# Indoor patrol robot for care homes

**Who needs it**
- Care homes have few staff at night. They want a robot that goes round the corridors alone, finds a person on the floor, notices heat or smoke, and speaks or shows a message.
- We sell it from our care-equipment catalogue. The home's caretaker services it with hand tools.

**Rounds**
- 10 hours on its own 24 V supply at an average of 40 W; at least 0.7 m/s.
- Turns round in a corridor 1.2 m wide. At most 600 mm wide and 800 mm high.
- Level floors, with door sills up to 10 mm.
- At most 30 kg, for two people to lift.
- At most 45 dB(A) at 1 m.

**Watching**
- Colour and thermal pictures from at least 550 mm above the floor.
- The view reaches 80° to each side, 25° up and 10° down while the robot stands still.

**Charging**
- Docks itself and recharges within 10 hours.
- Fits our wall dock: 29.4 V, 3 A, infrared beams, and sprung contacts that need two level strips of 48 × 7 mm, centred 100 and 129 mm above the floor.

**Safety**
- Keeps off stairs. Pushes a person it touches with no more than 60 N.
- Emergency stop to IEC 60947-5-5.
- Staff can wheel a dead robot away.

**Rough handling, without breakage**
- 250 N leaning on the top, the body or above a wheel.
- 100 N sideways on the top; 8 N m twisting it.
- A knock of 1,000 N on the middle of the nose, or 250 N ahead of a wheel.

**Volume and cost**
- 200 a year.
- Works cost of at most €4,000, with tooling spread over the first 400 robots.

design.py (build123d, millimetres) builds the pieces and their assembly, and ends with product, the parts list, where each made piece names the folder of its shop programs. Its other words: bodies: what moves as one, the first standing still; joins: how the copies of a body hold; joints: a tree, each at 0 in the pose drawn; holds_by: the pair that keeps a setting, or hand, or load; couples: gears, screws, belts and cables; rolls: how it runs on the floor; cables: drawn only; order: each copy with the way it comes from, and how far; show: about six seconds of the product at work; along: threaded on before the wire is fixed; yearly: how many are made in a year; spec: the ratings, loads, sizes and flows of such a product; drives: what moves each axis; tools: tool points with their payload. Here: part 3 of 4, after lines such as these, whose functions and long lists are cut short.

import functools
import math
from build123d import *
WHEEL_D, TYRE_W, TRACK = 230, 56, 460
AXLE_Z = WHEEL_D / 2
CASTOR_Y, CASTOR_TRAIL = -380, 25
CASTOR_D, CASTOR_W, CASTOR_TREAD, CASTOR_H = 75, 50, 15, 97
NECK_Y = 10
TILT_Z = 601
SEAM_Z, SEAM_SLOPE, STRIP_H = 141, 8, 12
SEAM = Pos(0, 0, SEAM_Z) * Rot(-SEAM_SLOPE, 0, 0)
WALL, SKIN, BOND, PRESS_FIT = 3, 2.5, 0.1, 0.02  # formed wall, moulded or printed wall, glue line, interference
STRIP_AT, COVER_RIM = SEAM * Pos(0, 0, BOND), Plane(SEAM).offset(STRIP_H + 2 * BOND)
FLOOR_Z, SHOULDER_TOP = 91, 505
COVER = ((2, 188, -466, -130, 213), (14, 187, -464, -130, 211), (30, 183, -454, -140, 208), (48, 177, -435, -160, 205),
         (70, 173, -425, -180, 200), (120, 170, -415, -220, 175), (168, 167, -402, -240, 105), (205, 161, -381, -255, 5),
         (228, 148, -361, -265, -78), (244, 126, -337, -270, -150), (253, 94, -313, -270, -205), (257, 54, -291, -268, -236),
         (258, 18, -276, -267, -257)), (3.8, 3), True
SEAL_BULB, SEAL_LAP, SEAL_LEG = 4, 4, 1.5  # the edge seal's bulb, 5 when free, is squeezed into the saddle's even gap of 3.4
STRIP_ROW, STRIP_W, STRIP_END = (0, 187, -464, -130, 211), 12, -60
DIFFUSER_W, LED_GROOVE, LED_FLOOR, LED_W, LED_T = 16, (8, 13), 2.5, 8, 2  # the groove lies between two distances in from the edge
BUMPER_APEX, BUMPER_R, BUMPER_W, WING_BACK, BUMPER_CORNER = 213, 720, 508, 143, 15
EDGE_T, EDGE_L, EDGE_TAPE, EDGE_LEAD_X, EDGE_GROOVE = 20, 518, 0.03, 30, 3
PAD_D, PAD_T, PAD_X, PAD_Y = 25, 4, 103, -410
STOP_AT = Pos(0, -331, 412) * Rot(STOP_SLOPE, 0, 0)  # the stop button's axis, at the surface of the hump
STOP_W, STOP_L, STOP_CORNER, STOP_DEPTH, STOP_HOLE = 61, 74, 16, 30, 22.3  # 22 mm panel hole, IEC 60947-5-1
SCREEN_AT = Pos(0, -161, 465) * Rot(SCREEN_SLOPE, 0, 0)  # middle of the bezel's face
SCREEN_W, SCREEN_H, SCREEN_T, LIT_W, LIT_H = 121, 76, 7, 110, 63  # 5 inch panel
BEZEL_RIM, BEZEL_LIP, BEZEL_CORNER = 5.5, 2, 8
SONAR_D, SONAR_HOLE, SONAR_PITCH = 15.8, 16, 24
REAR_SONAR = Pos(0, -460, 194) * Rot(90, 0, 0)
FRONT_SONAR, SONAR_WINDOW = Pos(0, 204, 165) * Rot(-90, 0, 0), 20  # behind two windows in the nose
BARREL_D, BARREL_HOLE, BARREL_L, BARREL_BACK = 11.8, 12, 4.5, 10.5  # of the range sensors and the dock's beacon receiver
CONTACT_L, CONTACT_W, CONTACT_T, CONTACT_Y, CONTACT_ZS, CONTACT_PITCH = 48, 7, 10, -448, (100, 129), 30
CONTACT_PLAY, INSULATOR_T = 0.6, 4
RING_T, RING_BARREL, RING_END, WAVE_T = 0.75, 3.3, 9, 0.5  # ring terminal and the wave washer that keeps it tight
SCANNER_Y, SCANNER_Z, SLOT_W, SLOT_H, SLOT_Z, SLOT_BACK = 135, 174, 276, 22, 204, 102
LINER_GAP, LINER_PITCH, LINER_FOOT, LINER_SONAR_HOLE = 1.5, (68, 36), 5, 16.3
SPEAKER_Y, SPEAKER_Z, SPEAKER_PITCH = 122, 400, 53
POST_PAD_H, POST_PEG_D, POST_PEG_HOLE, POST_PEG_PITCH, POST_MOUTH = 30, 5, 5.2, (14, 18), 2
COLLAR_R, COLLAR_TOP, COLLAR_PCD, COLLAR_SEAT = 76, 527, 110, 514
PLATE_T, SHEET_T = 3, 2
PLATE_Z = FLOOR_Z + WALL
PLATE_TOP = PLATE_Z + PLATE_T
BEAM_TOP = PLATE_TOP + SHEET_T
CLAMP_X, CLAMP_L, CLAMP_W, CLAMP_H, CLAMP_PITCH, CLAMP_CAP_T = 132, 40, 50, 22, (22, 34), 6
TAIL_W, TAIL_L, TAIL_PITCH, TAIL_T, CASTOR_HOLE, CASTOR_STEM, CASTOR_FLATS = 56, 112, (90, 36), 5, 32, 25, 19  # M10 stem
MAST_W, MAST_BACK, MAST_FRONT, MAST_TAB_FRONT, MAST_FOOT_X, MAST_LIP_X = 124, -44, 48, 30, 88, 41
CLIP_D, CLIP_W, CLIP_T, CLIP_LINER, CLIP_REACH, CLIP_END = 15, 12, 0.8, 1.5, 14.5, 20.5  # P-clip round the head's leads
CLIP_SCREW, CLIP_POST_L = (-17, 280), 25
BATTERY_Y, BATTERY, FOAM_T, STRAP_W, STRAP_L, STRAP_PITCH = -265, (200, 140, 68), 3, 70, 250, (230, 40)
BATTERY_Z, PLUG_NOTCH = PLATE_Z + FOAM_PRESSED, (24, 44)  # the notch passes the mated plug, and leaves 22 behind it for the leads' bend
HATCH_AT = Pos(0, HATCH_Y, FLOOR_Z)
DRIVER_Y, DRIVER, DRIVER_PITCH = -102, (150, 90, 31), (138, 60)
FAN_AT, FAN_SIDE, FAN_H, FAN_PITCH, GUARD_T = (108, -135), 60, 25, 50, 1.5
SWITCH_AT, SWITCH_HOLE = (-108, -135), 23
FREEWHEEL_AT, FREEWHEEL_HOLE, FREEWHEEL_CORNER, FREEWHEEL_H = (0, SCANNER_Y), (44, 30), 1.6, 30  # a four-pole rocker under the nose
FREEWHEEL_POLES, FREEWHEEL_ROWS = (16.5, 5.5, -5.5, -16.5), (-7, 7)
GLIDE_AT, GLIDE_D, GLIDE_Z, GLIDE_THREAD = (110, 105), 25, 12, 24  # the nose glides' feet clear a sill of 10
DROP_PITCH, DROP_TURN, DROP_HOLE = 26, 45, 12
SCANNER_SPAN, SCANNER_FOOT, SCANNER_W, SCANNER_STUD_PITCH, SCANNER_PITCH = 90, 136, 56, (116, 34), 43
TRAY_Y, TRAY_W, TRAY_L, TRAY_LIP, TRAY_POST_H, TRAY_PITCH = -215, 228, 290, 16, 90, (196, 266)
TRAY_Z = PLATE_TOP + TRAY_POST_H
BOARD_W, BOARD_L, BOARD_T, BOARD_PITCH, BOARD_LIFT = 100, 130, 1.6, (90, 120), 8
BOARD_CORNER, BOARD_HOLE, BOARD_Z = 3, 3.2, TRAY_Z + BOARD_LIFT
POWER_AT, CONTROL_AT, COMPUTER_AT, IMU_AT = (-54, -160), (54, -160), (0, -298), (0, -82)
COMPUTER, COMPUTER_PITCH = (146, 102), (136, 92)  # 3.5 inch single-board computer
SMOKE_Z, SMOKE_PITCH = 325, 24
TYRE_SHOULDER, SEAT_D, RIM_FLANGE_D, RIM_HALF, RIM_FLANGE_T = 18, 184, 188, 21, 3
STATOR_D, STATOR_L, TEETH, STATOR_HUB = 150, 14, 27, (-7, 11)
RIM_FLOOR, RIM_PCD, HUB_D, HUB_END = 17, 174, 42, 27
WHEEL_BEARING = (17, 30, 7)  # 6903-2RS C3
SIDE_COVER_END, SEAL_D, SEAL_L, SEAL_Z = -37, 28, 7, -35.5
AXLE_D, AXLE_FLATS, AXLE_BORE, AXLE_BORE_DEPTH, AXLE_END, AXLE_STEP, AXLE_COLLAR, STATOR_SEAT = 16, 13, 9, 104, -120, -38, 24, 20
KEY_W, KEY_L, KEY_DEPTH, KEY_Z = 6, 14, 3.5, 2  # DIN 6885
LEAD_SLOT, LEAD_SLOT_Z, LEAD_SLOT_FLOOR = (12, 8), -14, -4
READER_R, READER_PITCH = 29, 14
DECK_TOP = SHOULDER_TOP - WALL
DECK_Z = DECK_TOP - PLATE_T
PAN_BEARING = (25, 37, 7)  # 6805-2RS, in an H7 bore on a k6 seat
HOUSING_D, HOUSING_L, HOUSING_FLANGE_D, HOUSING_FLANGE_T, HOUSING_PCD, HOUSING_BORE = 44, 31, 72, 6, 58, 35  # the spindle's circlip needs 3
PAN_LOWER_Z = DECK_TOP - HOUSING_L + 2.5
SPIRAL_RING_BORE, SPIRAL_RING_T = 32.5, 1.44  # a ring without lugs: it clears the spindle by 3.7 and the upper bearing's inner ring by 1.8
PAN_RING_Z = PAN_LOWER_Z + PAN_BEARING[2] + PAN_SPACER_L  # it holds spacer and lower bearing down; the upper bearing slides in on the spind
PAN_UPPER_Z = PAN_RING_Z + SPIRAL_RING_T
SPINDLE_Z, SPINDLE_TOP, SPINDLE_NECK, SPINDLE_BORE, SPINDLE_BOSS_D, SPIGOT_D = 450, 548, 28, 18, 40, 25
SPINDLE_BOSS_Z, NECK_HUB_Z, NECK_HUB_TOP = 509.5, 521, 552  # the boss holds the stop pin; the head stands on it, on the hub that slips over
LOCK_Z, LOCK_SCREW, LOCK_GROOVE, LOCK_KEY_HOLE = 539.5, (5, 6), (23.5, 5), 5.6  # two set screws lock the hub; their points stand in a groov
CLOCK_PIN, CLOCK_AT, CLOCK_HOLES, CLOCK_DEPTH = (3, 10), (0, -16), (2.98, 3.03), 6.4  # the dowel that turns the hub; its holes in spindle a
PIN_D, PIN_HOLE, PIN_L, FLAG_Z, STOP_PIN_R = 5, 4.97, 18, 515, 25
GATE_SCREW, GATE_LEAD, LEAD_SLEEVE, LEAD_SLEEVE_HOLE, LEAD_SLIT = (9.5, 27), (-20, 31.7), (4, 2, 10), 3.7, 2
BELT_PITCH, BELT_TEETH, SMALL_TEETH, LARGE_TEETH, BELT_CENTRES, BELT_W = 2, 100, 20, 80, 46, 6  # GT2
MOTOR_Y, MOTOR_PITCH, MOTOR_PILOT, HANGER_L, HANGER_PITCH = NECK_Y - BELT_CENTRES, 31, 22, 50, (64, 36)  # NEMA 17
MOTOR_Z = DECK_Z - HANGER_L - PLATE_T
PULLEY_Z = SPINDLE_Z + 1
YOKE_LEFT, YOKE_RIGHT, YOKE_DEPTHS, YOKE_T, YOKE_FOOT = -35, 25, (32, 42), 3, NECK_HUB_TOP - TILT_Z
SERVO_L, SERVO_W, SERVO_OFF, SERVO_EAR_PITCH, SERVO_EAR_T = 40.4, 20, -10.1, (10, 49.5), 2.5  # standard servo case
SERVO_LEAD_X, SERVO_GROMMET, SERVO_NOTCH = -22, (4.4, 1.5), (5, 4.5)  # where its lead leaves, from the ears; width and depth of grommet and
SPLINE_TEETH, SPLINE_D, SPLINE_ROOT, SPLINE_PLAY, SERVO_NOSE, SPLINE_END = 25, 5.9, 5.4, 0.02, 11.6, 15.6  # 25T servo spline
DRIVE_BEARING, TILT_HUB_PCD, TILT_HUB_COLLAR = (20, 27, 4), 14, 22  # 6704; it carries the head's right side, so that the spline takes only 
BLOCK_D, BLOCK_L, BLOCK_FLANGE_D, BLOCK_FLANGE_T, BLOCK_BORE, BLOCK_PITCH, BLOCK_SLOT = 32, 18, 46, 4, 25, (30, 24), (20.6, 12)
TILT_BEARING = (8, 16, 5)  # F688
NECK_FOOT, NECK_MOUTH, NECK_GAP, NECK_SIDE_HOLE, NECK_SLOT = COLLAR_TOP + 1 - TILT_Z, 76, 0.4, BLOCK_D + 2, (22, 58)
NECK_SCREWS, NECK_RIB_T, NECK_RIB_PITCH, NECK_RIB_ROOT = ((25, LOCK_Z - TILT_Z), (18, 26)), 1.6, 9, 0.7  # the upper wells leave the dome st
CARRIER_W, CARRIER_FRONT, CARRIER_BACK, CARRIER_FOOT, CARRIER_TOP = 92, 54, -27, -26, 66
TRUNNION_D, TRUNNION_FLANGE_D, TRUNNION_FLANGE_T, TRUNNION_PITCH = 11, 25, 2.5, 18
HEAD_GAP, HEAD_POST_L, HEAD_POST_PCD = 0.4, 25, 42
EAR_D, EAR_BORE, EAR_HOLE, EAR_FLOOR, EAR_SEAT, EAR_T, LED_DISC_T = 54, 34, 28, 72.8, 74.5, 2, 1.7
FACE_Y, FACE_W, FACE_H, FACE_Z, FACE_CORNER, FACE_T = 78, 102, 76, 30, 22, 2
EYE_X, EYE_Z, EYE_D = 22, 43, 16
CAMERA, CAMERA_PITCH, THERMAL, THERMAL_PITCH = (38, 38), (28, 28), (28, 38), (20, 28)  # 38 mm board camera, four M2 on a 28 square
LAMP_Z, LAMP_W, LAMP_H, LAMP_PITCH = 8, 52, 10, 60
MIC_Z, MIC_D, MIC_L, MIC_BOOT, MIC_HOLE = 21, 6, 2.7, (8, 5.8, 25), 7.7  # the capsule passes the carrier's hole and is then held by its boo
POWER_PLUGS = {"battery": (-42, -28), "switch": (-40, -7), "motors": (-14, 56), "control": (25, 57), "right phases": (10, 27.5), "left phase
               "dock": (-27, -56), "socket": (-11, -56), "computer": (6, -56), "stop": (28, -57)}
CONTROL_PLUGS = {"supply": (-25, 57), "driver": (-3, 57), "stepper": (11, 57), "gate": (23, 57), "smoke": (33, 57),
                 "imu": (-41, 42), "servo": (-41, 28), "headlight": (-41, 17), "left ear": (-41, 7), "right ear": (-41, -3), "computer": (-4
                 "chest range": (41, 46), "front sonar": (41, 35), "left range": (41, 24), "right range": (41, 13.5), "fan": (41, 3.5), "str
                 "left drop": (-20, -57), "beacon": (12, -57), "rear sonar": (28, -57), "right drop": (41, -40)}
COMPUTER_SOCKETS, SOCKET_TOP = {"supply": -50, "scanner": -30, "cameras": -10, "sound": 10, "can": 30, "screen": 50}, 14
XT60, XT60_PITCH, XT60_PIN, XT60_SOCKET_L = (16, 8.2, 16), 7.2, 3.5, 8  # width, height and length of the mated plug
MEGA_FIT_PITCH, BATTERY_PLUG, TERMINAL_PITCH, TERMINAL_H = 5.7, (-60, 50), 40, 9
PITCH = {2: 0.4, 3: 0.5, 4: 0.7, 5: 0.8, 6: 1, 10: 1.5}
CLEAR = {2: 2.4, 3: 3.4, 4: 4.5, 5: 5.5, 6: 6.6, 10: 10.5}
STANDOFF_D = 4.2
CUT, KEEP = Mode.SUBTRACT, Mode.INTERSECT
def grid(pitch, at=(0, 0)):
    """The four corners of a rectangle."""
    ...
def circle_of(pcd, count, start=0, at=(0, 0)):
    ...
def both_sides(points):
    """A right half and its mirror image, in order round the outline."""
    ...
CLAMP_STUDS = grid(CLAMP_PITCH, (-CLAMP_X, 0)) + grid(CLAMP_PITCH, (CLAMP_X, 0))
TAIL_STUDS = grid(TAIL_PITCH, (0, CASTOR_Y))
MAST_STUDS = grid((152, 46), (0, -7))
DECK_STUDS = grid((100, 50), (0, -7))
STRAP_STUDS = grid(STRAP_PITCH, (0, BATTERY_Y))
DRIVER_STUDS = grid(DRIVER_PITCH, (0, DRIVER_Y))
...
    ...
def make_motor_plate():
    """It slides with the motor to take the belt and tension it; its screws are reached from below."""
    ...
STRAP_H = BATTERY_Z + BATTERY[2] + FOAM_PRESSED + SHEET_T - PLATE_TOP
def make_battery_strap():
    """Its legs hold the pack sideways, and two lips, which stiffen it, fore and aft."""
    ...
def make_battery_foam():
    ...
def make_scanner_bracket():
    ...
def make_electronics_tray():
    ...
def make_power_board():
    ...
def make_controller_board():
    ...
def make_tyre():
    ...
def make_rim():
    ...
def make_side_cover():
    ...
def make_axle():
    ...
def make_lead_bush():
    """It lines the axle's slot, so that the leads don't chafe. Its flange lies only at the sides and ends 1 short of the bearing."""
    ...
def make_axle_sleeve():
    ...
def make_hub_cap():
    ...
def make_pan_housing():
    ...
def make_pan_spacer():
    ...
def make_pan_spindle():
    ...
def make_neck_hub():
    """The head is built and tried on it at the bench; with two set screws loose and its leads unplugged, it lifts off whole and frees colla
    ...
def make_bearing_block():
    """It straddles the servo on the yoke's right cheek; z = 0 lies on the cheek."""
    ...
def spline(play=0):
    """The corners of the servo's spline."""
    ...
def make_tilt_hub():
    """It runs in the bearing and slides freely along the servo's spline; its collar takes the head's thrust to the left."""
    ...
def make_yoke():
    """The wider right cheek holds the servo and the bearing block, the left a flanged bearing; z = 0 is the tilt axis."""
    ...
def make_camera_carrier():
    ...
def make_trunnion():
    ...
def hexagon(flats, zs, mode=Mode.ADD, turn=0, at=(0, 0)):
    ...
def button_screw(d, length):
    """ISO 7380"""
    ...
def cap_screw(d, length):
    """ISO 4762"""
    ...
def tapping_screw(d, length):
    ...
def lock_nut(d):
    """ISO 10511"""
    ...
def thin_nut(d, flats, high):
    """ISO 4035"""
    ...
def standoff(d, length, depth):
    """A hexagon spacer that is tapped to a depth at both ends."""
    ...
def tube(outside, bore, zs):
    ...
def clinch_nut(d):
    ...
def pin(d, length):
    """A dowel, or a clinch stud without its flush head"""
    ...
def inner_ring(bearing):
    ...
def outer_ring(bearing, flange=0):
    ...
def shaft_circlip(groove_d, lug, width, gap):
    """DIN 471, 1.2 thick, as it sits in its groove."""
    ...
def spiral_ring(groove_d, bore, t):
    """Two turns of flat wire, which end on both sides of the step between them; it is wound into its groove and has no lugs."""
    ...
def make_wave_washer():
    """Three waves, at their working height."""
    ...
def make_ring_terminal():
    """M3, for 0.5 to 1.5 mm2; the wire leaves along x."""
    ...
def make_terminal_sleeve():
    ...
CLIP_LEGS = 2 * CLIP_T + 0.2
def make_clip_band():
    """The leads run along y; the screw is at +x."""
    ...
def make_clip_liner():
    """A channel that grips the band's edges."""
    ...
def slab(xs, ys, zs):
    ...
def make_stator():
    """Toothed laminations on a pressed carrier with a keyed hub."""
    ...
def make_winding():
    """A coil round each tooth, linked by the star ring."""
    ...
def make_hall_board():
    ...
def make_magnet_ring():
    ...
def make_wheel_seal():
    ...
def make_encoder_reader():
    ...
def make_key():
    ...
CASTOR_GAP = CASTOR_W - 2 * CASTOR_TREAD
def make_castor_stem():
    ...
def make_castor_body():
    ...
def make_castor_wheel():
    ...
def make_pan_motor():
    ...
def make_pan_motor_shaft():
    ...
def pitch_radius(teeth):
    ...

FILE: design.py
BELT_LEAN = math.asin((pitch_radius(LARGE_TEETH) - pitch_radius(SMALL_TEETH)) / BELT_CENTRES)
BELT_RUN = BELT_CENTRES * math.cos(BELT_LEAN)


def along_belt(s, out):
    """The point s along the belt's pitch line and so far outside it; the large pulley is at the origin, the small one on +x."""
    large, small, a = pitch_radius(LARGE_TEETH), pitch_radius(SMALL_TEETH), BELT_LEAN
    wrap = small * (math.pi - 2 * a)
    if s < BELT_RUN:
        return (large + out) * math.sin(a) + s * math.cos(a), (large + out) * math.cos(a) - s * math.sin(a)
    if s < BELT_RUN + wrap:
        t = math.pi / 2 - a - (s - BELT_RUN) / small
        return BELT_CENTRES + (small + out) * math.cos(t), (small + out) * math.sin(t)
    if s < 2 * BELT_RUN + wrap:
        s -= BELT_RUN + wrap
        return BELT_CENTRES + (small + out) * math.sin(a) - s * math.cos(a), -(small + out) * math.cos(a) - s * math.sin(a)
    t = a - math.pi / 2 - (s - 2 * BELT_RUN - wrap) / large
    return (large + out) * math.cos(t), (large + out) * math.sin(t)


def make_pan_belt():
    tooth = ((-0.55, -0.26), (-0.3, -0.9), (0.3, -0.9), (0.55, -0.26))
    wrap = pitch_radius(SMALL_TEETH) * (math.pi - 2 * BELT_LEAN)
    ends = [along_belt(s, 0.4) for s in (0, BELT_RUN, BELT_RUN + wrap / 2, BELT_RUN + wrap, 2 * BELT_RUN + wrap, (2 * BELT_RUN + wrap + BELT_TEETH * BELT_PITCH) / 2)]
    with BuildPart() as belt:
        with BuildSketch():
            with BuildLine():
                Line(*ends[:2])
                ThreePointArc(*ends[1:4])
                Line(*ends[3:5])
                ThreePointArc(*ends[4:], ends[0])
            make_face()
            Polygon(*[along_belt((k + 0.5) * BELT_PITCH + u, out) for k in range(BELT_TEETH) for u, out in tooth][::-1], align=None, mode=CUT)
        extrude(amount=BELT_W, dir=(0, 0, 1))
    return belt.part


def timing_pulley(teeth, bore, hub, first_gap):
    """Hub 7, flange 1, teeth 7, flange 1; the set screw points along x."""
    tip = pitch_radius(teeth) - 0.28
    with BuildPart() as pulley:
        with BuildSketch(Plane.XY.offset(8)):
            Circle(tip)
            with PolarLocations(tip, teeth, math.degrees(math.atan2(first_gap[1], first_gap[0]))):
                Rectangle(1.5, 1.2, mode=CUT)
        extrude(amount=7)
        rounds(hub, (0, 7))
        for z in (7, 15):
            rounds(2 * tip + 4, (z, z + 1))
        holes(bore, (0, 16))
        holes(3, (0, hub), [(0, 3.5)], side(0))
    return pulley.part


def make_large_pulley():
    return timing_pulley(LARGE_TEETH, PAN_BEARING[0], 36, along_belt((BELT_TEETH - 10.5) * BELT_PITCH, 0))


def make_small_pulley():
    x, y = along_belt((round(BELT_RUN / BELT_PITCH) + 3.5) * BELT_PITCH, 0)
    return timing_pulley(SMALL_TEETH, 5, 16, (x - BELT_CENTRES, y))


def set_screw(d, length):
    """ISO 4026"""
    with BuildPart() as screw:
        rounds(d, (-length, 0))
        chamfer(screw.edges().sort_by(Axis.Z)[0], 0.12 * d)
        hexagon(d / 2, (-0.4 * length, 0), CUT)
    return screw.part


def make_home_gate():
    """A slotted light barrier; z = 0 is the housing's flange."""
    beam = FLAG_Z - DECK_TOP - HOUSING_FLANGE_T
    with BuildPart() as gate:
        block((-5, 5), (22, 34), (0, beam + 6))
        block((-5, 13), (23.5, 30.5), (0, 2))
        block((-5, 5), (22, 29.5), (beam - 3, beam + 3), CUT)
        holes(CLEAR[3], (0, 2), [GATE_SCREW])
    return gate.part


def make_tilt_servo():
    """x = 0 is the underside of its ears."""
    with BuildPart() as servo:
        extrude(rounded(SERVO_W, SERVO_L, 1.2, side(-26.7), (0, SERVO_OFF)), 36.7)
        extrude(rounded(SERVO_W - 2, 54.5, 1.5, side(0), (0, SERVO_OFF)), SERVO_EAR_T)
        rounds(13, (10, SERVO_NOSE), on=side(0))
        rounds(SERVO_GROMMET[0], (-SERVO_GROMMET[1], 0), [(SERVO_LEAD_X, 0)], Plane.XY.offset(SERVO_OFF - SERVO_L / 2))
        holes(SPLINE_D + 0.3, (SERVO_NOSE - 2, SERVO_NOSE), on=side(0))
        holes(CLEAR[3], (0, SERVO_EAR_T), SERVO_SCREWS, side(0))
    return servo.part


def make_tilt_servo_output():
    with BuildPart() as shaft:
        rounds(SPLINE_D + 0.1, (SERVO_NOSE - 1.9, SERVO_NOSE))
        extrude(polygon(spline(), Plane.XY.offset(SERVO_NOSE)), SPLINE_END - SERVO_NOSE)
    return shaft.part


# ================================================================ bought units: power, computing, sensors and lamps
def make_battery():
    with BuildPart() as battery:
        block((-BATTERY[0] / 2, BATTERY[0] / 2), (-BATTERY[1] / 2, BATTERY[1] / 2), (0, BATTERY[2]))
        fillet(battery.edges(), 4)
        extrude(rounded(*XT60[:2], 1, rear(BATTERY[1] / 2), BATTERY_PLUG), -XT60_SOCKET_L)  # XT60 socket
        holes(XT60_PIN, (-XT60_SOCKET_L, 0), circle_of(XT60_PITCH, 2, at=BATTERY_PLUG), rear(BATTERY[1] / 2))
    return battery.part


def make_battery_plug():
    """XT60; z = 0 is the socket's face. Its shroud isn't drawn."""
    with BuildPart() as plug:
        extrude(rounded(*XT60[:2], 1), XT60[2])
        holes(XT60_PIN, (0, XT60[2]), XT60_POLES)
    return plug.part


def make_motor_driver():
    with BuildPart() as driver:
        extrude(rounded(DRIVER[0], DRIVER[1], 4), 3)
        block((-60, 60), (-DRIVER[1] / 2, DRIVER[1] / 2), (0, DRIVER[2]))
        extrude(slots([96] * 7, 4, 10, Plane.XY.offset(DRIVER[2]), (0, 0)), -5, mode=CUT)  # cooling ribs
        for x in (-TERMINAL_PITCH, 0, TERMINAL_PITCH):  # left motor, supply and CAN, right motor
            block((x - 16, x + 16), (DRIVER[1] / 2 - 10, DRIVER[1] / 2), (DRIVER[2], DRIVER[2] + TERMINAL_H))
        holes(CLEAR[4], (0, 3), grid(DRIVER_PITCH))
    return driver.part


def make_computer():
    with BuildPart() as computer:
        extrude(rounded(*COMPUTER, 3), BOARD_T)
        block((-35, 35), (-35, 25), (BOARD_T, 24))
        extrude(slots([80] * 8, 4, 7, Plane.XY.offset(24), (0, -5)), -16, mode=CUT)  # heat sink
        for x in COMPUTER_SOCKETS.values():
            block((x - 7.5, x + 7.5), (COMPUTER[1] / 2 - 16, COMPUTER[1] / 2), (BOARD_T, SOCKET_TOP))
        holes(3.2, (0, BOARD_T), grid(COMPUTER_PITCH))
    return computer.part


def make_fan():
    """It blows down through the floor, so that room air comes in at the chest and meets the smoke sensor first."""
    with BuildPart() as fan:
        extrude(rounded(FAN_SIDE, FAN_SIDE, 4), FAN_H)
        holes(FAN_SIDE - 3, (0, FAN_H))
        rounds(26, (0, FAN_H - 2))
        with PolarLocations(0, 2):
            block((-FAN_SIDE / 2, FAN_SIDE / 2), (-1.5, 1.5), (0, 2))
        with Locations(*(Rot(0, 0, 360 * k / 7) * Pos(19.5, 0, FAN_H / 2) * Rot(40, 0, 0) for k in range(7))):
            Box(15, 1, 16)
        holes(CLEAR[4], (0, FAN_H), grid((FAN_PITCH, FAN_PITCH)))
    return fan.part


def make_fan_guard():
    with BuildPart() as guard:
        with BuildSketch():
            for r in (26, 19, 12, 5):
                Circle(r + GUARD_T / 2)
                Circle(r - GUARD_T / 2, mode=CUT)
            for turn in (-45, 45):
                Rectangle(FAN_PITCH * math.sqrt(2), GUARD_T, turn)
            with Locations(*grid((FAN_PITCH, FAN_PITCH))):
                Circle(CLEAR[4] / 2 + GUARD_T)
                Circle(CLEAR[4] / 2, mode=CUT)
        extrude(amount=GUARD_T)
    return guard.part


def make_laser_scanner():
    with BuildPart() as scanner:
        rounds(SCANNER_W - 4, (0, 40))
        fillet(scanner.edges().sort_by(Axis.Z)[-1], 3)
        add(tube(SCANNER_W, SCANNER_W - 6, (24, 35)), mode=CUT)  # window
        extrude(rounded(SCANNER_W, SCANNER_W, 6), 16)
        holes(3, (0, 6), grid((SCANNER_PITCH, SCANNER_PITCH)))
    return scanner.part


def make_sonar():
    with BuildPart() as sonar:
        rounds(SONAR_D, (-12, 0), SONAR_EYES)
        holes(SONAR_D - 3, (-0.8, 0), SONAR_EYES)
        block((-22.5, 22.5), (-9, 9), (-13.6, -12))
        block((-6, 6), (-3, 3), (-20, -13.6))  # socket
    return sonar.part


def make_drop_sensor():
    with BuildPart() as sensor:
        extrude(rounded(DROP_PITCH + 8, 12, 3), 2)
        block((-8, 8), (-8, 8), (0, 12))
        holes(8, (0, 1))
        holes(CLEAR[3], (0, 2), circle_of(DROP_PITCH, 2))
    return sensor.part


def barrel_sensor():
    """A range sensor or the beacon receiver; z = 0 is its window."""
    with BuildPart() as sensor:
        rounds(BARREL_D, (-BARREL_L, 0))
        holes(BARREL_D - 3, (-0.4, 0))
        extrude(rounded(18, 13, 2, Plane.XY.offset(-BARREL_L)), BARREL_L - BARREL_BACK)
    return sensor.part


def make_safety_edge():
    """A hollow rubber profile that gives 10 after its contact strip has closed; the hollow isn't drawn."""
    centre, sweep_angle = Pos(0, BUMPER_APEX - BUMPER_R), math.degrees(EDGE_L / BUMPER_R)
    with BuildPart() as edge:
        with BuildSketch(Plane(centre * Rot(0, 0, -sweep_angle / 2) * Plane.YZ.location)) as section:
            with Locations((BUMPER_R + EDGE_TAPE, 0)):
                Rectangle(EDGE_T, STRIP_H, align=Align.MIN)
            fillet(section.vertices().group_by(Axis.X)[-1], 5)
        revolve(axis=Axis(centre.position, (0, 0, 1)), revolution_arc=sweep_angle)
    return edge.part


def make_saddle_seal(count=72):
    """A channel on the saddle's edge, with a sponge bulb that presses on shoulder and apron; its ends butt at the front."""
    up, edge, under = Plane(SEAM).z_dir, saddle().edge(), -WALL - SEAL_LEG
    profile = ((SEAL_LAP, SEAL_LEG), (SEAL_LAP, 0), (0, 0), (0, -WALL), (SEAL_LAP, -WALL), (SEAL_LAP, under),
               (-SEAL_BULB / 2, under), (-SEAL_BULB, 0.5 - WALL), (-SEAL_BULB, -0.5), (-SEAL_BULB / 2, SEAL_LEG))
    with BuildPart() as seal:
        for k in range(count + 1):
            along = (0.5 + BOND / edge.length + k / count * (1 - 2 * BOND / edge.length)) % 1
            wall, out = spot(COVER, 0, edge @ along + up * STRIP_H, up), (edge % along).cross(up)
            with BuildSketch(Plane(wall.origin, out, out.cross(up))):
                Polygon(*[(u, (v - u * wall.z_dir.dot(out)) / wall.z_dir.dot(up)) for u, v in profile], align=None)
        loft()
    return seal.part


def make_smoke_sensor():
    with BuildPart() as sensor:
        extrude(rounded(34, 30, 3), 8)
        rounds(24, (8, 20))
        holes(3, (0, 6), circle_of(SMOKE_PITCH, 2))
    return sensor.part


def make_speaker():
    with BuildPart() as speaker:
        extrude(rounded(66, 66, 7), 1.5)
        revolve(turned([(29, 1.5), (15, 16), (20, 16), (20, 28)]), Axis.Z)
        revolve(turned([(27, 0), (8, 12)]), Axis.Z, mode=CUT)  # cone
        holes(CLEAR[3], (0, 1.5), SPEAKER_SCREWS)
    return speaker.part


def make_screen():
    with BuildPart() as screen:
        extrude(rounded(SCREEN_W, SCREEN_H, 3), -SCREEN_T)
        block((-40, 40), (-25, 15), (-SCREEN_T - 6, -SCREEN_T))  # driver board and socket
    return screen.part


def make_stop_body():
    with BuildPart() as body:
        rounds(29.5, (0, 11))
        fillet(body.edges().sort_by(Axis.Z)[-1], 1.2)
        rounds(22, (-13, 0))
        holes(18.3, (5, 11))
    return body.part


def make_stop_head():
    with BuildPart() as head:
        rounds(32, (20, 39))
        fillet(head.edges().sort_by(Axis.Z)[-1], 9.5)
        rounds(18, (10.2, 20))
    return head.part


def make_stop_contacts():
    with BuildPart() as contacts:
        block((-14, 14), (-19, 19), (-20, -10))
        holes(22, (-13, -10))
        for x in (-5.5, 5.5):
            block((x - 5, x + 5), (-19, 19), (-47, -20))
    return contacts.part


def make_main_switch():
    with BuildPart() as switch:
        rounds(SWITCH_HOLE + 3, (-2, 0))
        rounds(SWITCH_HOLE - 0.2, (0, 18))
        extrude(polygon([(-8, -2), (8, -2), (8, -5.5), (0, -3)], Plane.XZ), 6, both=True)  # rocker
        extrude(polygon(both_sides([(SWITCH_HOLE / 2 + 0.5, WALL + 0.05), (SWITCH_HOLE / 2 - 1, 12)]), Plane.XZ), 2, both=True)  # snap wings
        for x in (-4, 4):
            block((x - 0.4, x + 0.4), (-2.4, 2.4), (18, 26))
    return switch.part


def make_freewheel_switch():
    """Off, it opens two phases of each motor, and the robot is wheeled by hand."""
    width, depth = FREEWHEEL_HOLE
    with BuildPart() as switch:
        extrude(rounded(width + 4, depth + 4, 3), -2)
        extrude(rounded(width - 0.2, depth - 0.2, FREEWHEEL_CORNER), FREEWHEEL_H - 8)
        extrude(polygon([(-12, -2), (12, -2), (12, -5.5), (0, -3)], Plane.YZ), width / 2 - 4, both=True)  # rocker
        extrude(polygon(both_sides([(depth / 2 + 0.5, WALL + 0.05), (depth / 2 - 1, 12)]), Plane.YZ), 8, both=True)  # snap wings
        for x in FREEWHEEL_POLES:
            for y in FREEWHEEL_ROWS:
                block((x - 3.15, x + 3.15), (y - 0.4, y + 0.4), (FREEWHEEL_H - 8, FREEWHEEL_H))  # 6.3 tab
    return switch.part


def make_charging_socket():
    with BuildPart() as socket:
        rounds(11, (0, 2))
        rounds(8, (-9, 0))
        rounds(6.5, (-14, -9))
        add(tube(5.7, 2.5, (-7, 2)), mode=CUT)
    return socket.part


def make_led_strip():
    with BuildPart() as strip:
        extrude(Pos(0, 0, LED_FLOOR + 0.3) * seam_band(LED_GROOVE[1] - LED_T, LED_GROOVE[1] - 0.03, STRIP_END - 10, Keep.TOP), LED_W, dir=(0, 0, 1))
    return strip.part


def make_led_disc():
    with BuildPart() as disc:
        rounds(EAR_BORE, (0, LED_DISC_T))
    return disc.part


def camera_module(size, pitch):
    """z = 0 lies on the carrier; the lens ends flush with the face."""
    with BuildPart() as module:
        extrude(rounded(*size, 3), 8)
        rounds(EYE_D + 3, (8, 16))
        rounds(EYE_D, (16, FACE_Y - CARRIER_FRONT))
        holes(EYE_D - 4, (FACE_Y - CARRIER_FRONT - 0.6, FACE_Y - CARRIER_FRONT))
        holes(2, (0, 6), grid(pitch))
    return module.part


def make_headlight():
    with BuildPart() as lamp:
        extrude(rounded(LAMP_PITCH + 10, 16, 3), 8)
        extrude(rounded(LAMP_W, LAMP_H, LAMP_H), FACE_Y - CARRIER_FRONT)
        holes(3, (0, 7), circle_of(LAMP_PITCH, 2))
    return lamp.part


# ================================================================ places
DOWN = Rot(180, 0, 0)
RIGHT, LEFT, AHEAD, BACK = Rot(0, 90, 0), Rot(0, -90, 0), Rot(-90, 0, 0), Rot(90, 0, 0)  # where a piece's z points
WHEELS = [Rot(0, 0, turn) * Pos(TRACK / 2, 0, AXLE_Z) * RIGHT for turn in (180, 0)]  # left, right
CASTOR = Pos(0, CASTOR_Y, 0)
PAN = Pos(0, NECK_Y, 0)
TILT = Pos(0, NECK_Y, TILT_Z)
RIGHT_CHEEK = TILT * Pos(YOKE_RIGHT, 0, 0) * RIGHT
BELT_LINE = Rot(0, 0, -90)  # from the spindle back to the motor
FLANGE_TOP = DECK_TOP + HOUSING_FLANGE_T
STOP_PANEL = STOP_AT * Pos(0, 0, -STOP_DEPTH)
SCREEN_SEAT = SCREEN_AT * Pos(0, 0, -BEZEL_LIP)
SPEAKER_AT = Pos(0, SPEAKER_Y, SPEAKER_Z) * BACK
CLIP_AT = Pos(CLIP_SCREW[0], MAST_FRONT - SHEET_T - CLIP_POST_L, CLIP_SCREW[1]) * BACK
CLIP = CLIP_AT * Rot(0, 0, 180) * Pos(-CLIP_REACH, 0, 0)
TERMINALS = [Pos(CONTACT_SCREWS[1][0], CONTACT_Y + INSULATOR_T, z) * AHEAD * Rot(0, 0, 180) for z in CONTACT_ZS]
BATTERY_SOCKET = Pos(BATTERY_PLUG[0], BATTERY_Y + BATTERY[1] / 2 + XT60_SOCKET_L, BATTERY_Z + BATTERY_PLUG[1]) * AHEAD
ANTENNAS = both_sides([(70, 118)])
M4_STUDS = STRAP_STUDS + DRIVER_STUDS + SCANNER_STUDS + TRAY_POSTS


def at_height(points, z, turn=Pos(), on=Pos()):
    return [on * Pos(x, y, z) * turn for x, y in points]


def on_wheels(points=((0, 0),), z=0, turn=Pos()):
    return [place for wheel in WHEELS for place in at_height(points, z, turn, wheel)]


def on_cheek(points, x, turn):
    return [TILT * Pos(x, y, z) * turn for y, z in points]


def on_cheeks(points, x):
    return on_cheek(points, -x, LEFT) + on_cheek(points, x, RIGHT)


def copies_at(piece, places):
    return [place * piece for place in places]


if __name__ == "__main__":
    assembly = Compound(children=[
        Pos(0, 0, PLATE_Z) * make_base_plate(),  # Base plate-1
        *copies_at(pin(6, 45), at_height(CLAMP_STUDS, PLATE_Z)),  # Clamp stud
        *copies_at(pin(5, 15), at_height(TAIL_STUDS + MAST_STUDS, PLATE_Z)),  # Frame stud
        *copies_at(pin(4, 12), at_height(M4_STUDS, PLATE_Z)),  # Plate stud
        *copies_at(pin(4, 35), at_height(FAN_STUDS, PLATE_Z)),  # Fan stud
        *copies_at(pin(3, 10), at_height(DROP_STUDS, PLATE_Z)),  # Sensor stud
        *copies_at(clinch_nut(4), at_height(TUB_SCREWS + HATCH_SCREWS, PLATE_TOP)),  # Tub nut
        Pos(0, 0, PLATE_TOP) * make_axle_beam(),  # Axle beam-1
        *copies_at(make_axle_clamp(), at_height([(-CLAMP_X, 0), (CLAMP_X, 0)], BEAM_TOP)),  # Axle clamp
        *copies_at(make_clamp_cap(), at_height([(-CLAMP_X, 0), (CLAMP_X, 0)], AXLE_Z + AXLE_FLATS / 2)),  # Clamp cap
        *copies_at(lock_nut(6), at_height(CLAMP_STUDS, AXLE_Z + AXLE_FLATS / 2 + CLAMP_CAP_T)),  # Clamp nut
        Pos(0, CASTOR_Y, PLATE_TOP) * make_tail_plate(),  # Tail plate-1
        Pos(0, 0, BEAM_TOP) * make_mast(),  # Mast-1
        *copies_at(lock_nut(5), at_height(TAIL_STUDS, PLATE_TOP + TAIL_T) + at_height(MAST_STUDS, BEAM_TOP + SHEET_T)),  # Frame nut
        *copies_at(make_bumper_block(), at_height(BUMPER_BLOCKS, PLATE_TOP)),  # Bumper block
        *copies_at(button_screw(5, 12), at_height(BUMPER_FOOT_SCREWS, PLATE_Z, DOWN)),  # Bumper block screw
        *copies_at(make_nose_glide(), at_height(GLIDES, GLIDE_Z)),  # Nose glide
        *copies_at(button_screw(5, 25), at_height(GLIDES, PLATE_TOP)),  # Glide screw

        CASTOR * make_castor_stem(),  # Castor stem-1
        CASTOR * make_castor_body(),  # Castor body-1
        *copies_at(make_castor_wheel(), [CASTOR * Pos(way * CASTOR_GAP / 2, -CASTOR_TRAIL, CASTOR_D / 2) * turn for way, turn in ((-1, LEFT), (1, RIGHT))]),  # Castor wheel
        CASTOR * Pos(0, 0, CASTOR_H + TAIL_T) * tube(20, CLEAR[10], (0, 2)),  # Castor washer-1
        CASTOR * Pos(0, 0, CASTOR_H + TAIL_T + 2) * lock_nut(10),  # Castor nut-1

        *copies_at(make_axle(), WHEELS),  # Axle
        *copies_at(make_key(), [wheel * Plane.ZX.offset(STATOR_SEAT / 2 - KEY_DEPTH).location * Pos(KEY_Z, 0) for wheel in WHEELS]),  # Stator key
        *copies_at(make_lead_bush(), [wheel * Plane.ZX.offset(AXLE_COLLAR / 2).location * Pos(LEAD_SLOT_Z, 0) for wheel in WHEELS]),  # Lead bush
        *copies_at(make_stator(), WHEELS),  # Stator
        *copies_at(make_winding(), WHEELS),  # Stator winding
        *copies_at(make_hall_board(), WHEELS),  # Hall board
        *copies_at(shaft_circlip(AXLE_GROOVE[0], 4, 2.6, 3.6), on_wheels(z=STATOR_HUB[1])),  # Stator circlip
        *copies_at(make_wave_washer(), on_wheels(z=PRELOAD_Z)),  # Wave washer
        *copies_at(make_encoder_reader(), WHEELS),  # Encoder reader
        *copies_at(button_screw(3, 8), on_wheels(READER_SCREWS, 1)),  # Reader screw
        *copies_at(inner_ring(WHEEL_BEARING), on_wheels(z=RIM_FLOOR) + on_wheels(z=-RIM_HALF - WHEEL_BEARING[2])),  # Wheel bearing inner ring
        *copies_at(outer_ring(WHEEL_BEARING), on_wheels(z=RIM_FLOOR) + on_wheels(z=-RIM_HALF - WHEEL_BEARING[2])),  # Wheel bearing outer ring
        *copies_at(make_rim(), WHEELS),  # Rim
        *copies_at(make_magnet_ring(), WHEELS),  # Magnet ring
        *copies_at(make_tyre(), WHEELS),  # Tyre
        *copies_at(make_side_cover(), WHEELS),  # Side cover
        *copies_at(tube(2 * READER_R + 6, 2 * READER_R - 8, (0, 3)), on_wheels(z=-RIM_HALF)),  # Encoder ring
        *copies_at(make_wheel_seal(), on_wheels(z=SEAL_Z)),  # Wheel seal
        *copies_at(button_screw(4, 12), on_wheels(RIM_SCREWS, -RIM_HALF - RIM_FLANGE_T, DOWN)),  # Side cover screw
        *copies_at(make_hub_cap(), WHEELS),  # Hub cap
        *copies_at(button_screw(4, 12), on_wheels(HUB_CAP_SCREWS, RIM_HALF + SKIN)),  # Hub cap screw
        *copies_at(make_axle_sleeve(), WHEELS),  # Axle sleeve

        *copies_at(make_battery_foam(), at_height([(0, BATTERY_Y)], PLATE_Z) + at_height([(0, BATTERY_Y)], PLATE_TOP + STRAP_H - SHEET_T - FOAM_T)),  # Battery foam
        Pos(0, BATTERY_Y, BATTERY_Z) * make_battery(),  # Battery-1
        BATTERY_SOCKET * make_battery_plug(),  # Battery plug-1
        *copies_at(pin(XT60_PIN, XT60[2] + XT60_SOCKET_L - 1), at_height(XT60_POLES, XT60[2], DOWN, BATTERY_SOCKET)),  # Plug contact
        HATCH_AT * make_battery_hatch(),  # Battery hatch-1
        *copies_at(button_screw(4, 12), at_height(HATCH_SCREWS, FLOOR_Z, DOWN)),  # Hatch screw
        Pos(0, BATTERY_Y, PLATE_TOP) * make_battery_strap(),  # Battery strap-1
        Pos(0, DRIVER_Y, PLATE_TOP) * make_motor_driver(),  # Motor driver-1
        Pos(*FAN_AT, PLATE_TOP) * make_fan(),  # Fan-1

        Pos(*FAN_AT, PLATE_TOP + FAN_H) * make_fan_guard(),  # Fan guard-1
        Pos(0, SCANNER_Y, PLATE_TOP) * make_scanner_bracket(),  # Scanner bracket-1
        *copies_at(lock_nut(4), at_height(STRAP_STUDS + SCANNER_STUDS, BEAM_TOP) + at_height(DRIVER_STUDS, PLATE_TOP + 3) + at_height(FAN_STUDS, PLATE_TOP + FAN_H + GUARD_T)),  # Plate nut
        Pos(0, SCANNER_Y, SCANNER_Z) * make_laser_scanner(),  # Laser scanner-1
        *copies_at(button_screw(3, 6), at_height(SCANNER_SCREWS, SCANNER_Z - SHEET_T, DOWN)),  # Scanner screw
        make_scanner_liner(),  # Scanner liner-1
        *copies_at(clinch_nut(3), at_height(LINER_SCREWS, SCANNER_Z - SHEET_T, DOWN)),  # Liner nut
        *copies_at(button_screw(3, 10), at_height(LINER_SCREWS, SCANNER_Z + LINER_FOOT)),  # Liner screw
        *copies_at(make_drop_sensor(), [Pos(x, y, PLATE_TOP) * Rot(0, 0, math.copysign(DROP_TURN, x)) for x, y in DROPS]),  # Drop sensor
        *copies_at(lock_nut(3), at_height(DROP_STUDS, PLATE_TOP + 2)),  # Sensor nut
        Pos(0, MAST_FRONT, SMOKE_Z) * AHEAD * make_smoke_sensor(),  # Smoke sensor-1
        *copies_at(button_screw(3, 6), [Pos(x, MAST_FRONT - SHEET_T, z) * BACK for x, z in SMOKE_SCREWS]),  # Smoke sensor screw
        CLIP_AT * DOWN * standoff(5, CLIP_POST_L, 10),  # Clip post-1
        CLIP * make_clip_band(),  # Clip band-1
        CLIP * make_clip_liner(),  # Clip liner-1
        CLIP_AT * Pos(0, 0, CLIP_LEGS) * tube(10, 5.3, (0, 1)),  # Clip washer-1
        *copies_at(button_screw(5, 10), [CLIP_AT * DOWN * Pos(0, 0, CLIP_POST_L + SHEET_T), CLIP_AT * Pos(0, 0, CLIP_LEGS + 1)]),  # Clip screw
        *copies_at(standoff(4, TRAY_POST_H, 12), at_height(TRAY_POSTS, PLATE_TOP)),  # Tray post
        Pos(0, TRAY_Y, TRAY_Z) * make_electronics_tray(),  # Electronics tray-1
        *copies_at(button_screw(4, 12), at_height(TRAY_POSTS, TRAY_Z + SHEET_T)),  # Tray screw
        *copies_at(tube(STANDOFF_D, 3, (0, BOARD_LIFT)), at_height(BOARD_POSTS, TRAY_Z)),  # Board standoff
        Pos(*POWER_AT, BOARD_Z) * make_power_board(),  # Power board-1
        Pos(*CONTROL_AT, BOARD_Z) * make_controller_board(),  # Controller board-1
        Pos(*COMPUTER_AT, BOARD_Z) * make_computer(),  # Computer-1
        *copies_at(button_screw(3, 6), at_height(BOARD_POSTS, BOARD_Z + BOARD_T)),  # Board screw
        Pos(*IMU_AT, TRAY_Z + SHEET_T) * slab((-11, 11), (-8, 8), (0, 7)),  # Inertial unit-1

        make_tub(),  # Tub-1
        *copies_at(button_screw(4, 12), at_height(TUB_SCREWS, FLOOR_Z, DOWN)),  # Floor screw
        *copies_at(button_screw(4, 16), at_height(POSTS, FLOOR_Z, DOWN)),  # Cover screw
        *copies_at(make_tail_pad(), at_height(DROPS, FLOOR_Z - PAD_T)),  # Tail pad
        make_contact_insulator(),  # Contact insulator-1
        *copies_at(make_charging_contact(), [Pos(0, CONTACT_Y, z) * BACK for z in CONTACT_ZS]),  # Charging contact
        *copies_at(button_screw(3, 8), [Pos(CONTACT_SCREWS[0][0], CONTACT_Y + INSULATOR_T, z) * AHEAD for z in CONTACT_ZS]),  # Contact screw
        *copies_at(tube(7, 3.2, (0, WAVE_T)), TERMINALS),  # Terminal washer
        *copies_at(make_ring_terminal(), [at * Pos(0, 0, WAVE_T) for at in TERMINALS]),  # Ring terminal
        *copies_at(make_terminal_sleeve(), [at * Pos(0, 0, WAVE_T) for at in TERMINALS]),  # Terminal sleeve
        *copies_at(button_screw(3, 10), [at * Pos(0, 0, WAVE_T + RING_T) for at in TERMINALS]),  # Terminal screw
        SOCKET_AT.location * make_charging_socket(),  # Charging socket-1
        SOCKET_AT.offset(-WALL - 4.1).location * thin_nut(8, 13, 4),  # Socket nut-1
        Pos(*SWITCH_AT, FLOOR_Z) * make_main_switch(),  # Main switch-1
        Pos(*FREEWHEEL_AT, FLOOR_Z) * make_freewheel_switch(),  # Freewheel switch-1
        *copies_at(make_sonar(), [REAR_SONAR, FRONT_SONAR]),  # Sonar
        *copies_at(barrel_sensor(), [window.location for window in (*CORNER_RANGES, CHEST_RANGE)]),  # Range sensor
        BEACON.location * barrel_sensor(),  # Beacon receiver-1
        STRIP_AT * make_light_diffuser(),  # Light diffuser-1
        STRIP_AT * make_led_strip(),  # LED strip-1
        STRIP_AT * make_bumper_strip(),  # Bumper strip-1
        *copies_at(tube(15, 5.3, (0, 1)), at_height(BUMPER_SCREWS, STRIP_H, on=STRIP_AT)),  # Bumper washer
        *copies_at(button_screw(5, 25), at_height(BUMPER_SCREWS, STRIP_H + 1, on=STRIP_AT)),  # Bumper screw
        STRIP_AT * make_safety_edge(),  # Safety edge-1

        make_body_cover(),  # Body cover-1
        make_saddle_seal(),  # Saddle seal-1
        make_rear_panel(),  # Rear panel-1
        Plane(LABEL_AT.origin, x_dir=(1, 0, 0), z_dir=LABEL_AT.z_dir).offset(0.03).location * make_label(),  # Label-1
        make_stop_cup(),  # Stop cup-1
        STOP_PANEL * make_stop_body(),  # Stop button body-1
        STOP_PANEL * make_stop_head(),  # Stop button head-1
        STOP_PANEL * tube(29, 22, (-SKIN - 6, -SKIN)),  # Stop button nut-1
        STOP_PANEL * make_stop_contacts(),  # Stop button contacts-1
        *copies_at(slab((-25, 25), (-6, 6), (0, 0.6)), at_height(ANTENNAS, SLOT_Z + SLOT_H / 2 + SKIN)),  # Antenna
        make_left_rear_post(),  # Left rear post-1
        make_right_rear_post(),  # Right rear post-1
        make_left_front_post(),  # Left front post-1
        make_right_front_post(),  # Right front post-1
        *copies_at(tube(5, 4, (-8, 0)), at_height(POSTS, PLATE_TOP + POST_MOUTH, DOWN)),  # Post insert
        make_left_fender(),  # Left fender-1
        make_right_fender(),  # Right fender-1

        make_shoulder_shell(),  # Shoulder shell-1
        make_screen_bezel(),  # Screen bezel-1
        SCREEN_SEAT * make_screen(),  # Screen-1
        make_speaker_mount(),  # Speaker mount-1
        SPEAKER_AT * make_speaker(),  # Speaker-1
        *copies_at(tapping_screw(2.9, 9.5), at_height(SPEAKER_SCREWS, 1.5, on=SPEAKER_AT)),  # Speaker screw
        PAN * Pos(0, 0, SHOULDER_TOP) * make_collar(),  # Collar-1
        *copies_at(cap_screw(4, 20), at_height(COLLAR_SCREWS, COLLAR_SEAT, on=PAN)),  # Collar screw

        Pos(0, 0, DECK_Z) * make_mast_deck(),  # Mast deck-1
        *copies_at(pin(4, 12), at_height(DECK_STUDS, DECK_TOP, DOWN)),  # Deck stud
        *copies_at(lock_nut(4), at_height(DECK_STUDS, DECK_Z - SHEET_T, DOWN)),  # Deck nut
        *copies_at(clinch_nut(4), at_height(HOUSING_SCREWS + COLLAR_SCREWS, DECK_Z, DOWN, PAN)),  # Deck clinch nut
        *copies_at(pin(3, 10), at_height(HANGERS, DECK_TOP, DOWN)),  # Hanger stud
        *copies_at(standoff(3, HANGER_L, 8), at_height(HANGERS, DECK_Z - HANGER_L)),  # Motor hanger
        Pos(0, MOTOR_Y, MOTOR_Z) * make_motor_plate(),  # Motor plate-1
        *copies_at(button_screw(3, 8), at_height(HANGERS, MOTOR_Z, DOWN)),  # Hanger screw
        Pos(0, MOTOR_Y, MOTOR_Z) * make_pan_motor(),  # Pan motor-1
        Pos(0, MOTOR_Y, MOTOR_Z) * BELT_LINE * make_pan_motor_shaft(),  # Pan motor shaft-1
        *copies_at(button_screw(3, 6), at_height(MOTOR_SCREWS, MOTOR_Z + PLATE_T, on=Pos(0, MOTOR_Y, 0))),  # Motor screw
        Pos(0, MOTOR_Y, PULLEY_Z) * BELT_LINE * make_small_pulley(),  # Small pulley-1
        PAN * Pos(0, 0, PULLEY_Z) * BELT_LINE * make_large_pulley(),  # Large pulley-1
        *copies_at(set_screw(3, 5), [Pos(0, y - reach - 5, PULLEY_Z + 3.5) * BACK for y, reach in ((MOTOR_Y, 2), (NECK_Y, PAN_BEARING[0] / 2))]),  # Set screw
        PAN * Pos(0, 0, PULLEY_Z + 8.5) * BELT_LINE * make_pan_belt(),  # Pan belt-1
        PAN * Pos(0, 0, DECK_TOP) * make_pan_housing(),  # Pan housing-1
        *copies_at(button_screw(4, 12), at_height(HOUSING_SCREWS, FLANGE_TOP, on=PAN)),  # Housing screw
        *copies_at(outer_ring(PAN_BEARING), [PAN * Pos(0, 0, z) for z in (PAN_LOWER_Z, PAN_UPPER_Z)]),  # Pan bearing outer ring
        *copies_at(inner_ring(PAN_BEARING), [PAN * Pos(0, 0, z) for z in (PAN_LOWER_Z, PAN_UPPER_Z)]),  # Pan bearing inner ring
        PAN * Pos(0, 0, PAN_LOWER_Z + PAN_BEARING[2]) * make_pan_spacer(),  # Pan spacer-1
        PAN * Pos(0, 0, PAN_RING_Z) * spiral_ring(HOUSING_GROOVE[0], SPIRAL_RING_BORE, SPIRAL_RING_T),  # Housing circlip-1
        PAN * Pos(0, 0, SPINDLE_Z) * make_pan_spindle(),  # Pan spindle-1
        PAN * Pos(0, 0, SPINDLE_Z) * tube(SPINDLE_BORE - 0.04, SPINDLE_BORE - 1, (-1, SPIGOT_Z + NECK_HUB_L + SHEET_T + 1)),  # Spindle liner-1
        PAN * Pos(0, 0, PAN_LOWER_Z - 1.2) * shaft_circlip(SPINDLE_GROOVE[0], 4.4, 3, 4.2),  # Spindle circlip-1
        *copies_at(pin(PIN_D, PIN_L), [*at_height(STOP_PINS, DECK_TOP, on=PAN), PAN * Pos(0, SPINDLE_BORE / 2 + 0.5, FLAG_Z) * AHEAD]),  # Stop pin
        PAN * Pos(0, 0, FLANGE_TOP) * make_home_gate(),  # Home gate-1
        PAN * Pos(*GATE_SCREW, FLANGE_TOP + 2) * button_screw(3, 6),  # Gate screw-1
        PAN * Pos(*GATE_LEAD, DECK_TOP - LEAD_SLEEVE[2]) * tube(*LEAD_SLEEVE[:2], (0, LEAD_SLEEVE[2])),  # Lead sleeve-1
        PAN * Pos(*CLOCK_AT, NECK_HUB_Z - CLOCK_PIN[1] / 2) * pin(*CLOCK_PIN),  # Neck dowel-1

        PAN * Pos(0, 0, NECK_HUB_Z) * make_neck_hub(),  # Neck hub-1
        *copies_at(set_screw(*LOCK_SCREW), [PAN * Pos(0, 0, LOCK_Z) * turn * Pos(0, 0, LOCK_GROOVE[0] / 2 + LOCK_SCREW[1]) for turn in (BACK, AHEAD)]),  # Neck set screw
        TILT * make_yoke(),  # Yoke-1
        *copies_at(button_screw(3, 8), at_height(YOKE_SCREWS, NECK_HUB_TOP + YOKE_T, on=PAN)),  # Yoke screw
        TILT * Pos(YOKE_RIGHT, 0, 0) * make_tilt_servo(),  # Tilt servo-1
        RIGHT_CHEEK * make_tilt_servo_output(),  # Tilt servo output-1
        RIGHT_CHEEK * make_bearing_block(),  # Bearing block-1
        *copies_at(button_screw(3, 8), on_cheek(BLOCK_SCREWS, YOKE_RIGHT + BLOCK_FLANGE_T, RIGHT)),  # Block screw
        RIGHT_CHEEK * Pos(0, 0, BLOCK_SEAT_Z) * outer_ring(DRIVE_BEARING),  # Drive bearing outer ring-1
        RIGHT_CHEEK * Pos(0, 0, BLOCK_SEAT_Z) * inner_ring(DRIVE_BEARING),  # Drive bearing inner ring-1
        RIGHT_CHEEK * make_tilt_hub(),  # Tilt hub-1
        *copies_at(button_screw(3, 6), on_cheek(SERVO_SCREWS, YOKE_RIGHT + SERVO_EAR_T, RIGHT)),  # Servo screw
        TILT * Pos(YOKE_LEFT - 1, 0, 0) * RIGHT * outer_ring(TILT_BEARING, 1),  # Tilt bearing outer ring-1
        TILT * Pos(YOKE_LEFT - 1, 0, 0) * RIGHT * inner_ring(TILT_BEARING),  # Tilt bearing inner ring-1
        *copies_at(make_neck_cover(), [TILT, TILT * Rot(0, 0, 180)]),  # Neck cover
        *copies_at(tapping_screw(2.9, 13), [TILT * Rot(0, 0, turn) * Pos(x, -5 - NECK_GAP / 2, z) * BACK for turn in (0, 180) for x, z in NECK_SCREWS]),  # Neck screw

        TILT * make_camera_carrier(),  # Camera carrier-1
        *copies_at(clinch_nut(3), on_cheek(TRUNNION_SCREWS, SHEET_T - CARRIER_W / 2, RIGHT)),  # Carrier nut
        *copies_at(button_screw(3, 6), on_cheek(TILT_HUB_SCREWS, CARRIER_W / 2, RIGHT)),  # Horn screw
        TILT * Pos(-CARRIER_W / 2, 0, 0) * RIGHT * Rot(0, 0, 90) * make_trunnion(),  # Trunnion-1
        *copies_at(button_screw(3, 8), on_cheek(TRUNNION_SCREWS, -CARRIER_W / 2 - TRUNNION_FLANGE_T, LEFT)),  # Trunnion screw
        TILT * Pos(EYE_X, CARRIER_FRONT, EYE_Z) * AHEAD * camera_module(CAMERA, CAMERA_PITCH),  # Camera-1
        TILT * Pos(-EYE_X, CARRIER_FRONT, EYE_Z) * AHEAD * camera_module(THERMAL, THERMAL_PITCH),  # Thermal camera-1
        TILT * Pos(0, CARRIER_FRONT, LAMP_Z) * AHEAD * make_headlight(),  # Headlight-1
        *copies_at(cap_screw(2, 6), [TILT * Pos(x, CARRIER_FRONT - SHEET_T, z) * BACK for x, z in CAMERA_SCREWS]),  # Camera screw
        *copies_at(button_screw(3, 8), [TILT * Pos(x, CARRIER_FRONT - SHEET_T, z) * BACK for x, z in LAMP_SCREWS]),  # Headlight screw
        TILT * Pos(0, FACE_Y - FACE_T, MIC_Z) * BACK * tube(*MIC_BOOT[:2], (0, MIC_BOOT[2])),  # Microphone boot-1
        *copies_at(pin(3, 10), on_cheeks(HEAD_POSTS, CARRIER_W / 2 - SHEET_T)),  # Head stud
        *copies_at(standoff(3, HEAD_POST_L, 10), on_cheeks(HEAD_POSTS, CARRIER_W / 2)),  # Head post
        TILT * make_head_underside(),  # Head underside-1
        TILT * make_head_cap(),  # Head cap-1
        *copies_at(button_screw(3, 8), on_cheeks(HEAD_POSTS[2:], EAR_FLOOR) + on_cheeks(HEAD_POSTS[:2], EAR_FLOOR)),  # Head screw
        TILT * Pos(0, FACE_Y, FACE_Z) * BACK * make_face_panel(),  # Face panel-1
        TILT * Pos(0, FACE_Y - FACE_T, MIC_Z) * BACK * Pos(0, 0, 1) * pin(MIC_D, MIC_L),  # Microphone-1
        *copies_at(make_led_disc(), on_cheeks([(0, 0)], EAR_FLOOR)),  # LED disc
        *copies_at(make_ear_light(), on_cheeks([(0, 0)], EAR_SEAT)),  # Ear light
        *copies_at(make_ear_plate(), on_cheeks([(0, 0)], EAR_SEAT)),  # Ear plate
    ])


# ================================================================ product
def run(name, last, first=1):
    """The names of a run of copies."""
    return [f"{name}-{k}" for k in range(first, last + 1)]


def one(*names, k=1):
    return [f"{name}-{k}" for name in names]


def made(name, material, finish):
    return {name: {"folder": name.lower().replace(" ", "_"), "material": material, "finish": finish}}


def standard(kind, *names, finish="zinc steel"):
    return {name: {"bought": kind, "finish": finish} for name in names}


def unit(name, kind, material, finish, grams, threads=(), **more):
    return {name: {"bought": kind, "material": material, "finish": finish, "grams": grams, **({"threads": list(threads)} if threads else {}), **more}}


def thread(d, start, end, male=False, pitch=None):
    return {"male": male, "d": d, "pitch": pitch or PITCH[d], "from": list(start), "to": list(end)}


def threads_up(d, points, zs):
    return [thread(d, (x, y, zs[0]), (x, y, zs[1])) for x, y in points]


def put(names, way=None, travel=30, **more):
    return {"put": [names] if isinstance(names, str) else names, **({"from": list(way), "travel": travel} if way else {}), **more}


def group(name, *steps):
    return {"group": name, "steps": list(steps)}


def joined(names, host, how):
    return [[name, host, how] for name in names]


def world(place, point=(0, 0, 0)):
    return list((place * Pos(*point)).position)


UP, BELOW, FORE, AFT, PORT, STARBOARD = (0, 0, 1), (0, 0, -1), (0, 1, 0), (0, -1, 0), (-1, 0, 0), (1, 0, 0)
STOP_WAY, SCREEN_WAY, SEAM_WAY = Plane(STOP_AT).z_dir, Plane(SCREEN_AT).z_dir, Plane(SEAM).z_dir
COVER_POSTS = one("Right rear post", "Right front post", "Left front post", "Left rear post")
ALUMINIUM, TURNING_ALLOY = "aluminium 5052-H32", "aluminium 6061-T6"
BLACK, CHARCOAL, GREY, SILVER = "#131418 plastic", "#22242c plastic", "#595860 paint", "#b4b6b2 paint"
HUB_MOTOR = "frameless outer-rotor hub motor 164 x 18, 27 slots, 30 magnets, 24 V 100 W, 4 N m, with Hall sensors and thermistor"
CASTOR_UNIT = "twin-wheel castor 75 x 50, die-cast body, ball-race swivel, polyurethane treads, M10 x 25, 50 kg"
STEPPER = "NEMA stepper motor 17, 42 x 34, D shaft 5, 0.26 N m, 1 A"
SERVO = "bus servo 12 V, standard case, metal gears 345:1, 12-bit magnetic encoder, 25T spline, 2.9 N m stall"
DRIVE_BEARING_UNIT = "thin ball bearing 6704-2RS 20 x 27 x 4"
RING_TERMINAL = "crimp ring terminal M3, red, 0.5-1.5 mm2"
XT60_UNIT = "XT60 plug, two brass contacts, 30 A"
P_CLIP = "P-clip 15 mm, band 12 wide, rubber-lined steel, M5"
STOP_UNIT = "emergency stop button 22 mm, 32 mm head, twist release, 2 NC, IP65 with its panel gasket"


def wheel_body(k):
    return [*one("Rim", "Magnet ring", "Tyre", "Side cover", "Encoder ring", "Wheel seal", "Hub cap", "Wheel bearing outer ring", k=k), f"Wheel bearing outer ring-{k + 2}",
            *run("Side cover screw", 6 * k, 6 * k - 5), *run("Hub cap screw", 3 * k, 3 * k - 2)]


def wheel_joins(k):
    rim, cover, axle = one("Rim", "Side cover", "Axle", k=k)
    return [*joined(one("Tyre", "Magnet ring", k=k), rim, "glue"), [f"Encoder ring-{k}", cover, "glue"], [f"Wheel bearing outer ring-{k}", rim, "press"],
            *joined([f"Wheel bearing outer ring-{k + 2}", f"Wheel seal-{k}"], cover, "press"),
            [f"Axle sleeve-{k}", axle, "press"], [f"Stator circlip-{k}", axle, "snap"], [f"Lead bush-{k}", axle, "glue"]]


def wheel_steps(k):
    out, inside, key_side = ((PORT, STARBOARD, AFT), (STARBOARD, PORT, FORE))[k - 1]
    bearing = ("Wheel bearing inner ring", "Wheel bearing outer ring")
    return [group(f"stator {k}", put(f"Axle-{k}"), put(one("Stator key", "Lead bush", k=k), key_side), put(one("Stator", "Stator winding", "Hall board", k=k), out, 50),
                  put(f"Stator circlip-{k}", out), put(f"Wave washer-{k}", out), put(f"Encoder reader-{k}", inside), put(run("Reader screw", 2 * k, 2 * k - 1), out)),
            group(f"side cover {k}", put(f"Side cover-{k}"), put(f"Wheel seal-{k}", out), put(one(*bearing, k=k + 2), out), put(f"Encoder ring-{k}", out)),
            group(f"wheel {k}", put(f"Rim-{k}"), put(one(*bearing, k=k), inside, 60), put(f"Magnet ring-{k}", inside, 50), put(f"Tyre-{k}", inside, 70),
                  put(f"@stator {k}", inside, 60), put(f"@side cover {k}", inside, 120), put(run("Side cover screw", 6 * k, 6 * k - 5), inside),
                  put(f"Axle sleeve-{k}", inside, 100), put(f"Hub cap-{k}", out), put(run("Hub cap screw", 3 * k, 3 * k - 2), out)),
            put(f"@wheel {k}", out, 110)]


# ================================================================ harness
def lead(d, colour, *corners):
    """A cable along straight runs, bent at four diameters; a body's name among the corners carries the bends that follow."""
    body, stops = "body", []
    for item in corners:
        if isinstance(item, str):
            body = item
        else:
            stops.append((body, Vector(item)))
    ways = [(b - a).normalized() for (_, a), (_, b) in zip(stops, stops[1:])]
    through = [(*stops[0], ways[0])]
    for (body, corner), before, after in zip(stops[1:], ways, ways[1:]):
        reach = 4 * d * math.tan(math.radians(before.get_angle(after)) / 2)
        through += [(body, corner - before * reach, before), (body, corner + after * reach, after)][reach < 0.01:]
    through.append((*stops[-1], ways[-1]))
    return {"d": d, "finish": f"{colour} rubber", "through": [[body, [round(v, 2) for v in at], [round(v, 3) for v in way]] for body, at, way in through]}


def rising(x, y, foot, z):
    """The two corners of a lead that rises from a socket to its lane."""
    return [(x, y, foot), (x, y, z)]


def from_power(name, z, dx=0, dy=0):
    return rising(POWER_AT[0] + POWER_PLUGS[name][0] + dx, POWER_AT[1] + POWER_PLUGS[name][1] + dy, BOARD_Z + BOARD_T, z)


def from_control(name, z):
    return rising(CONTROL_AT[0] + CONTROL_PLUGS[name][0], CONTROL_AT[1] + CONTROL_PLUGS[name][1], BOARD_Z + BOARD_T, z)
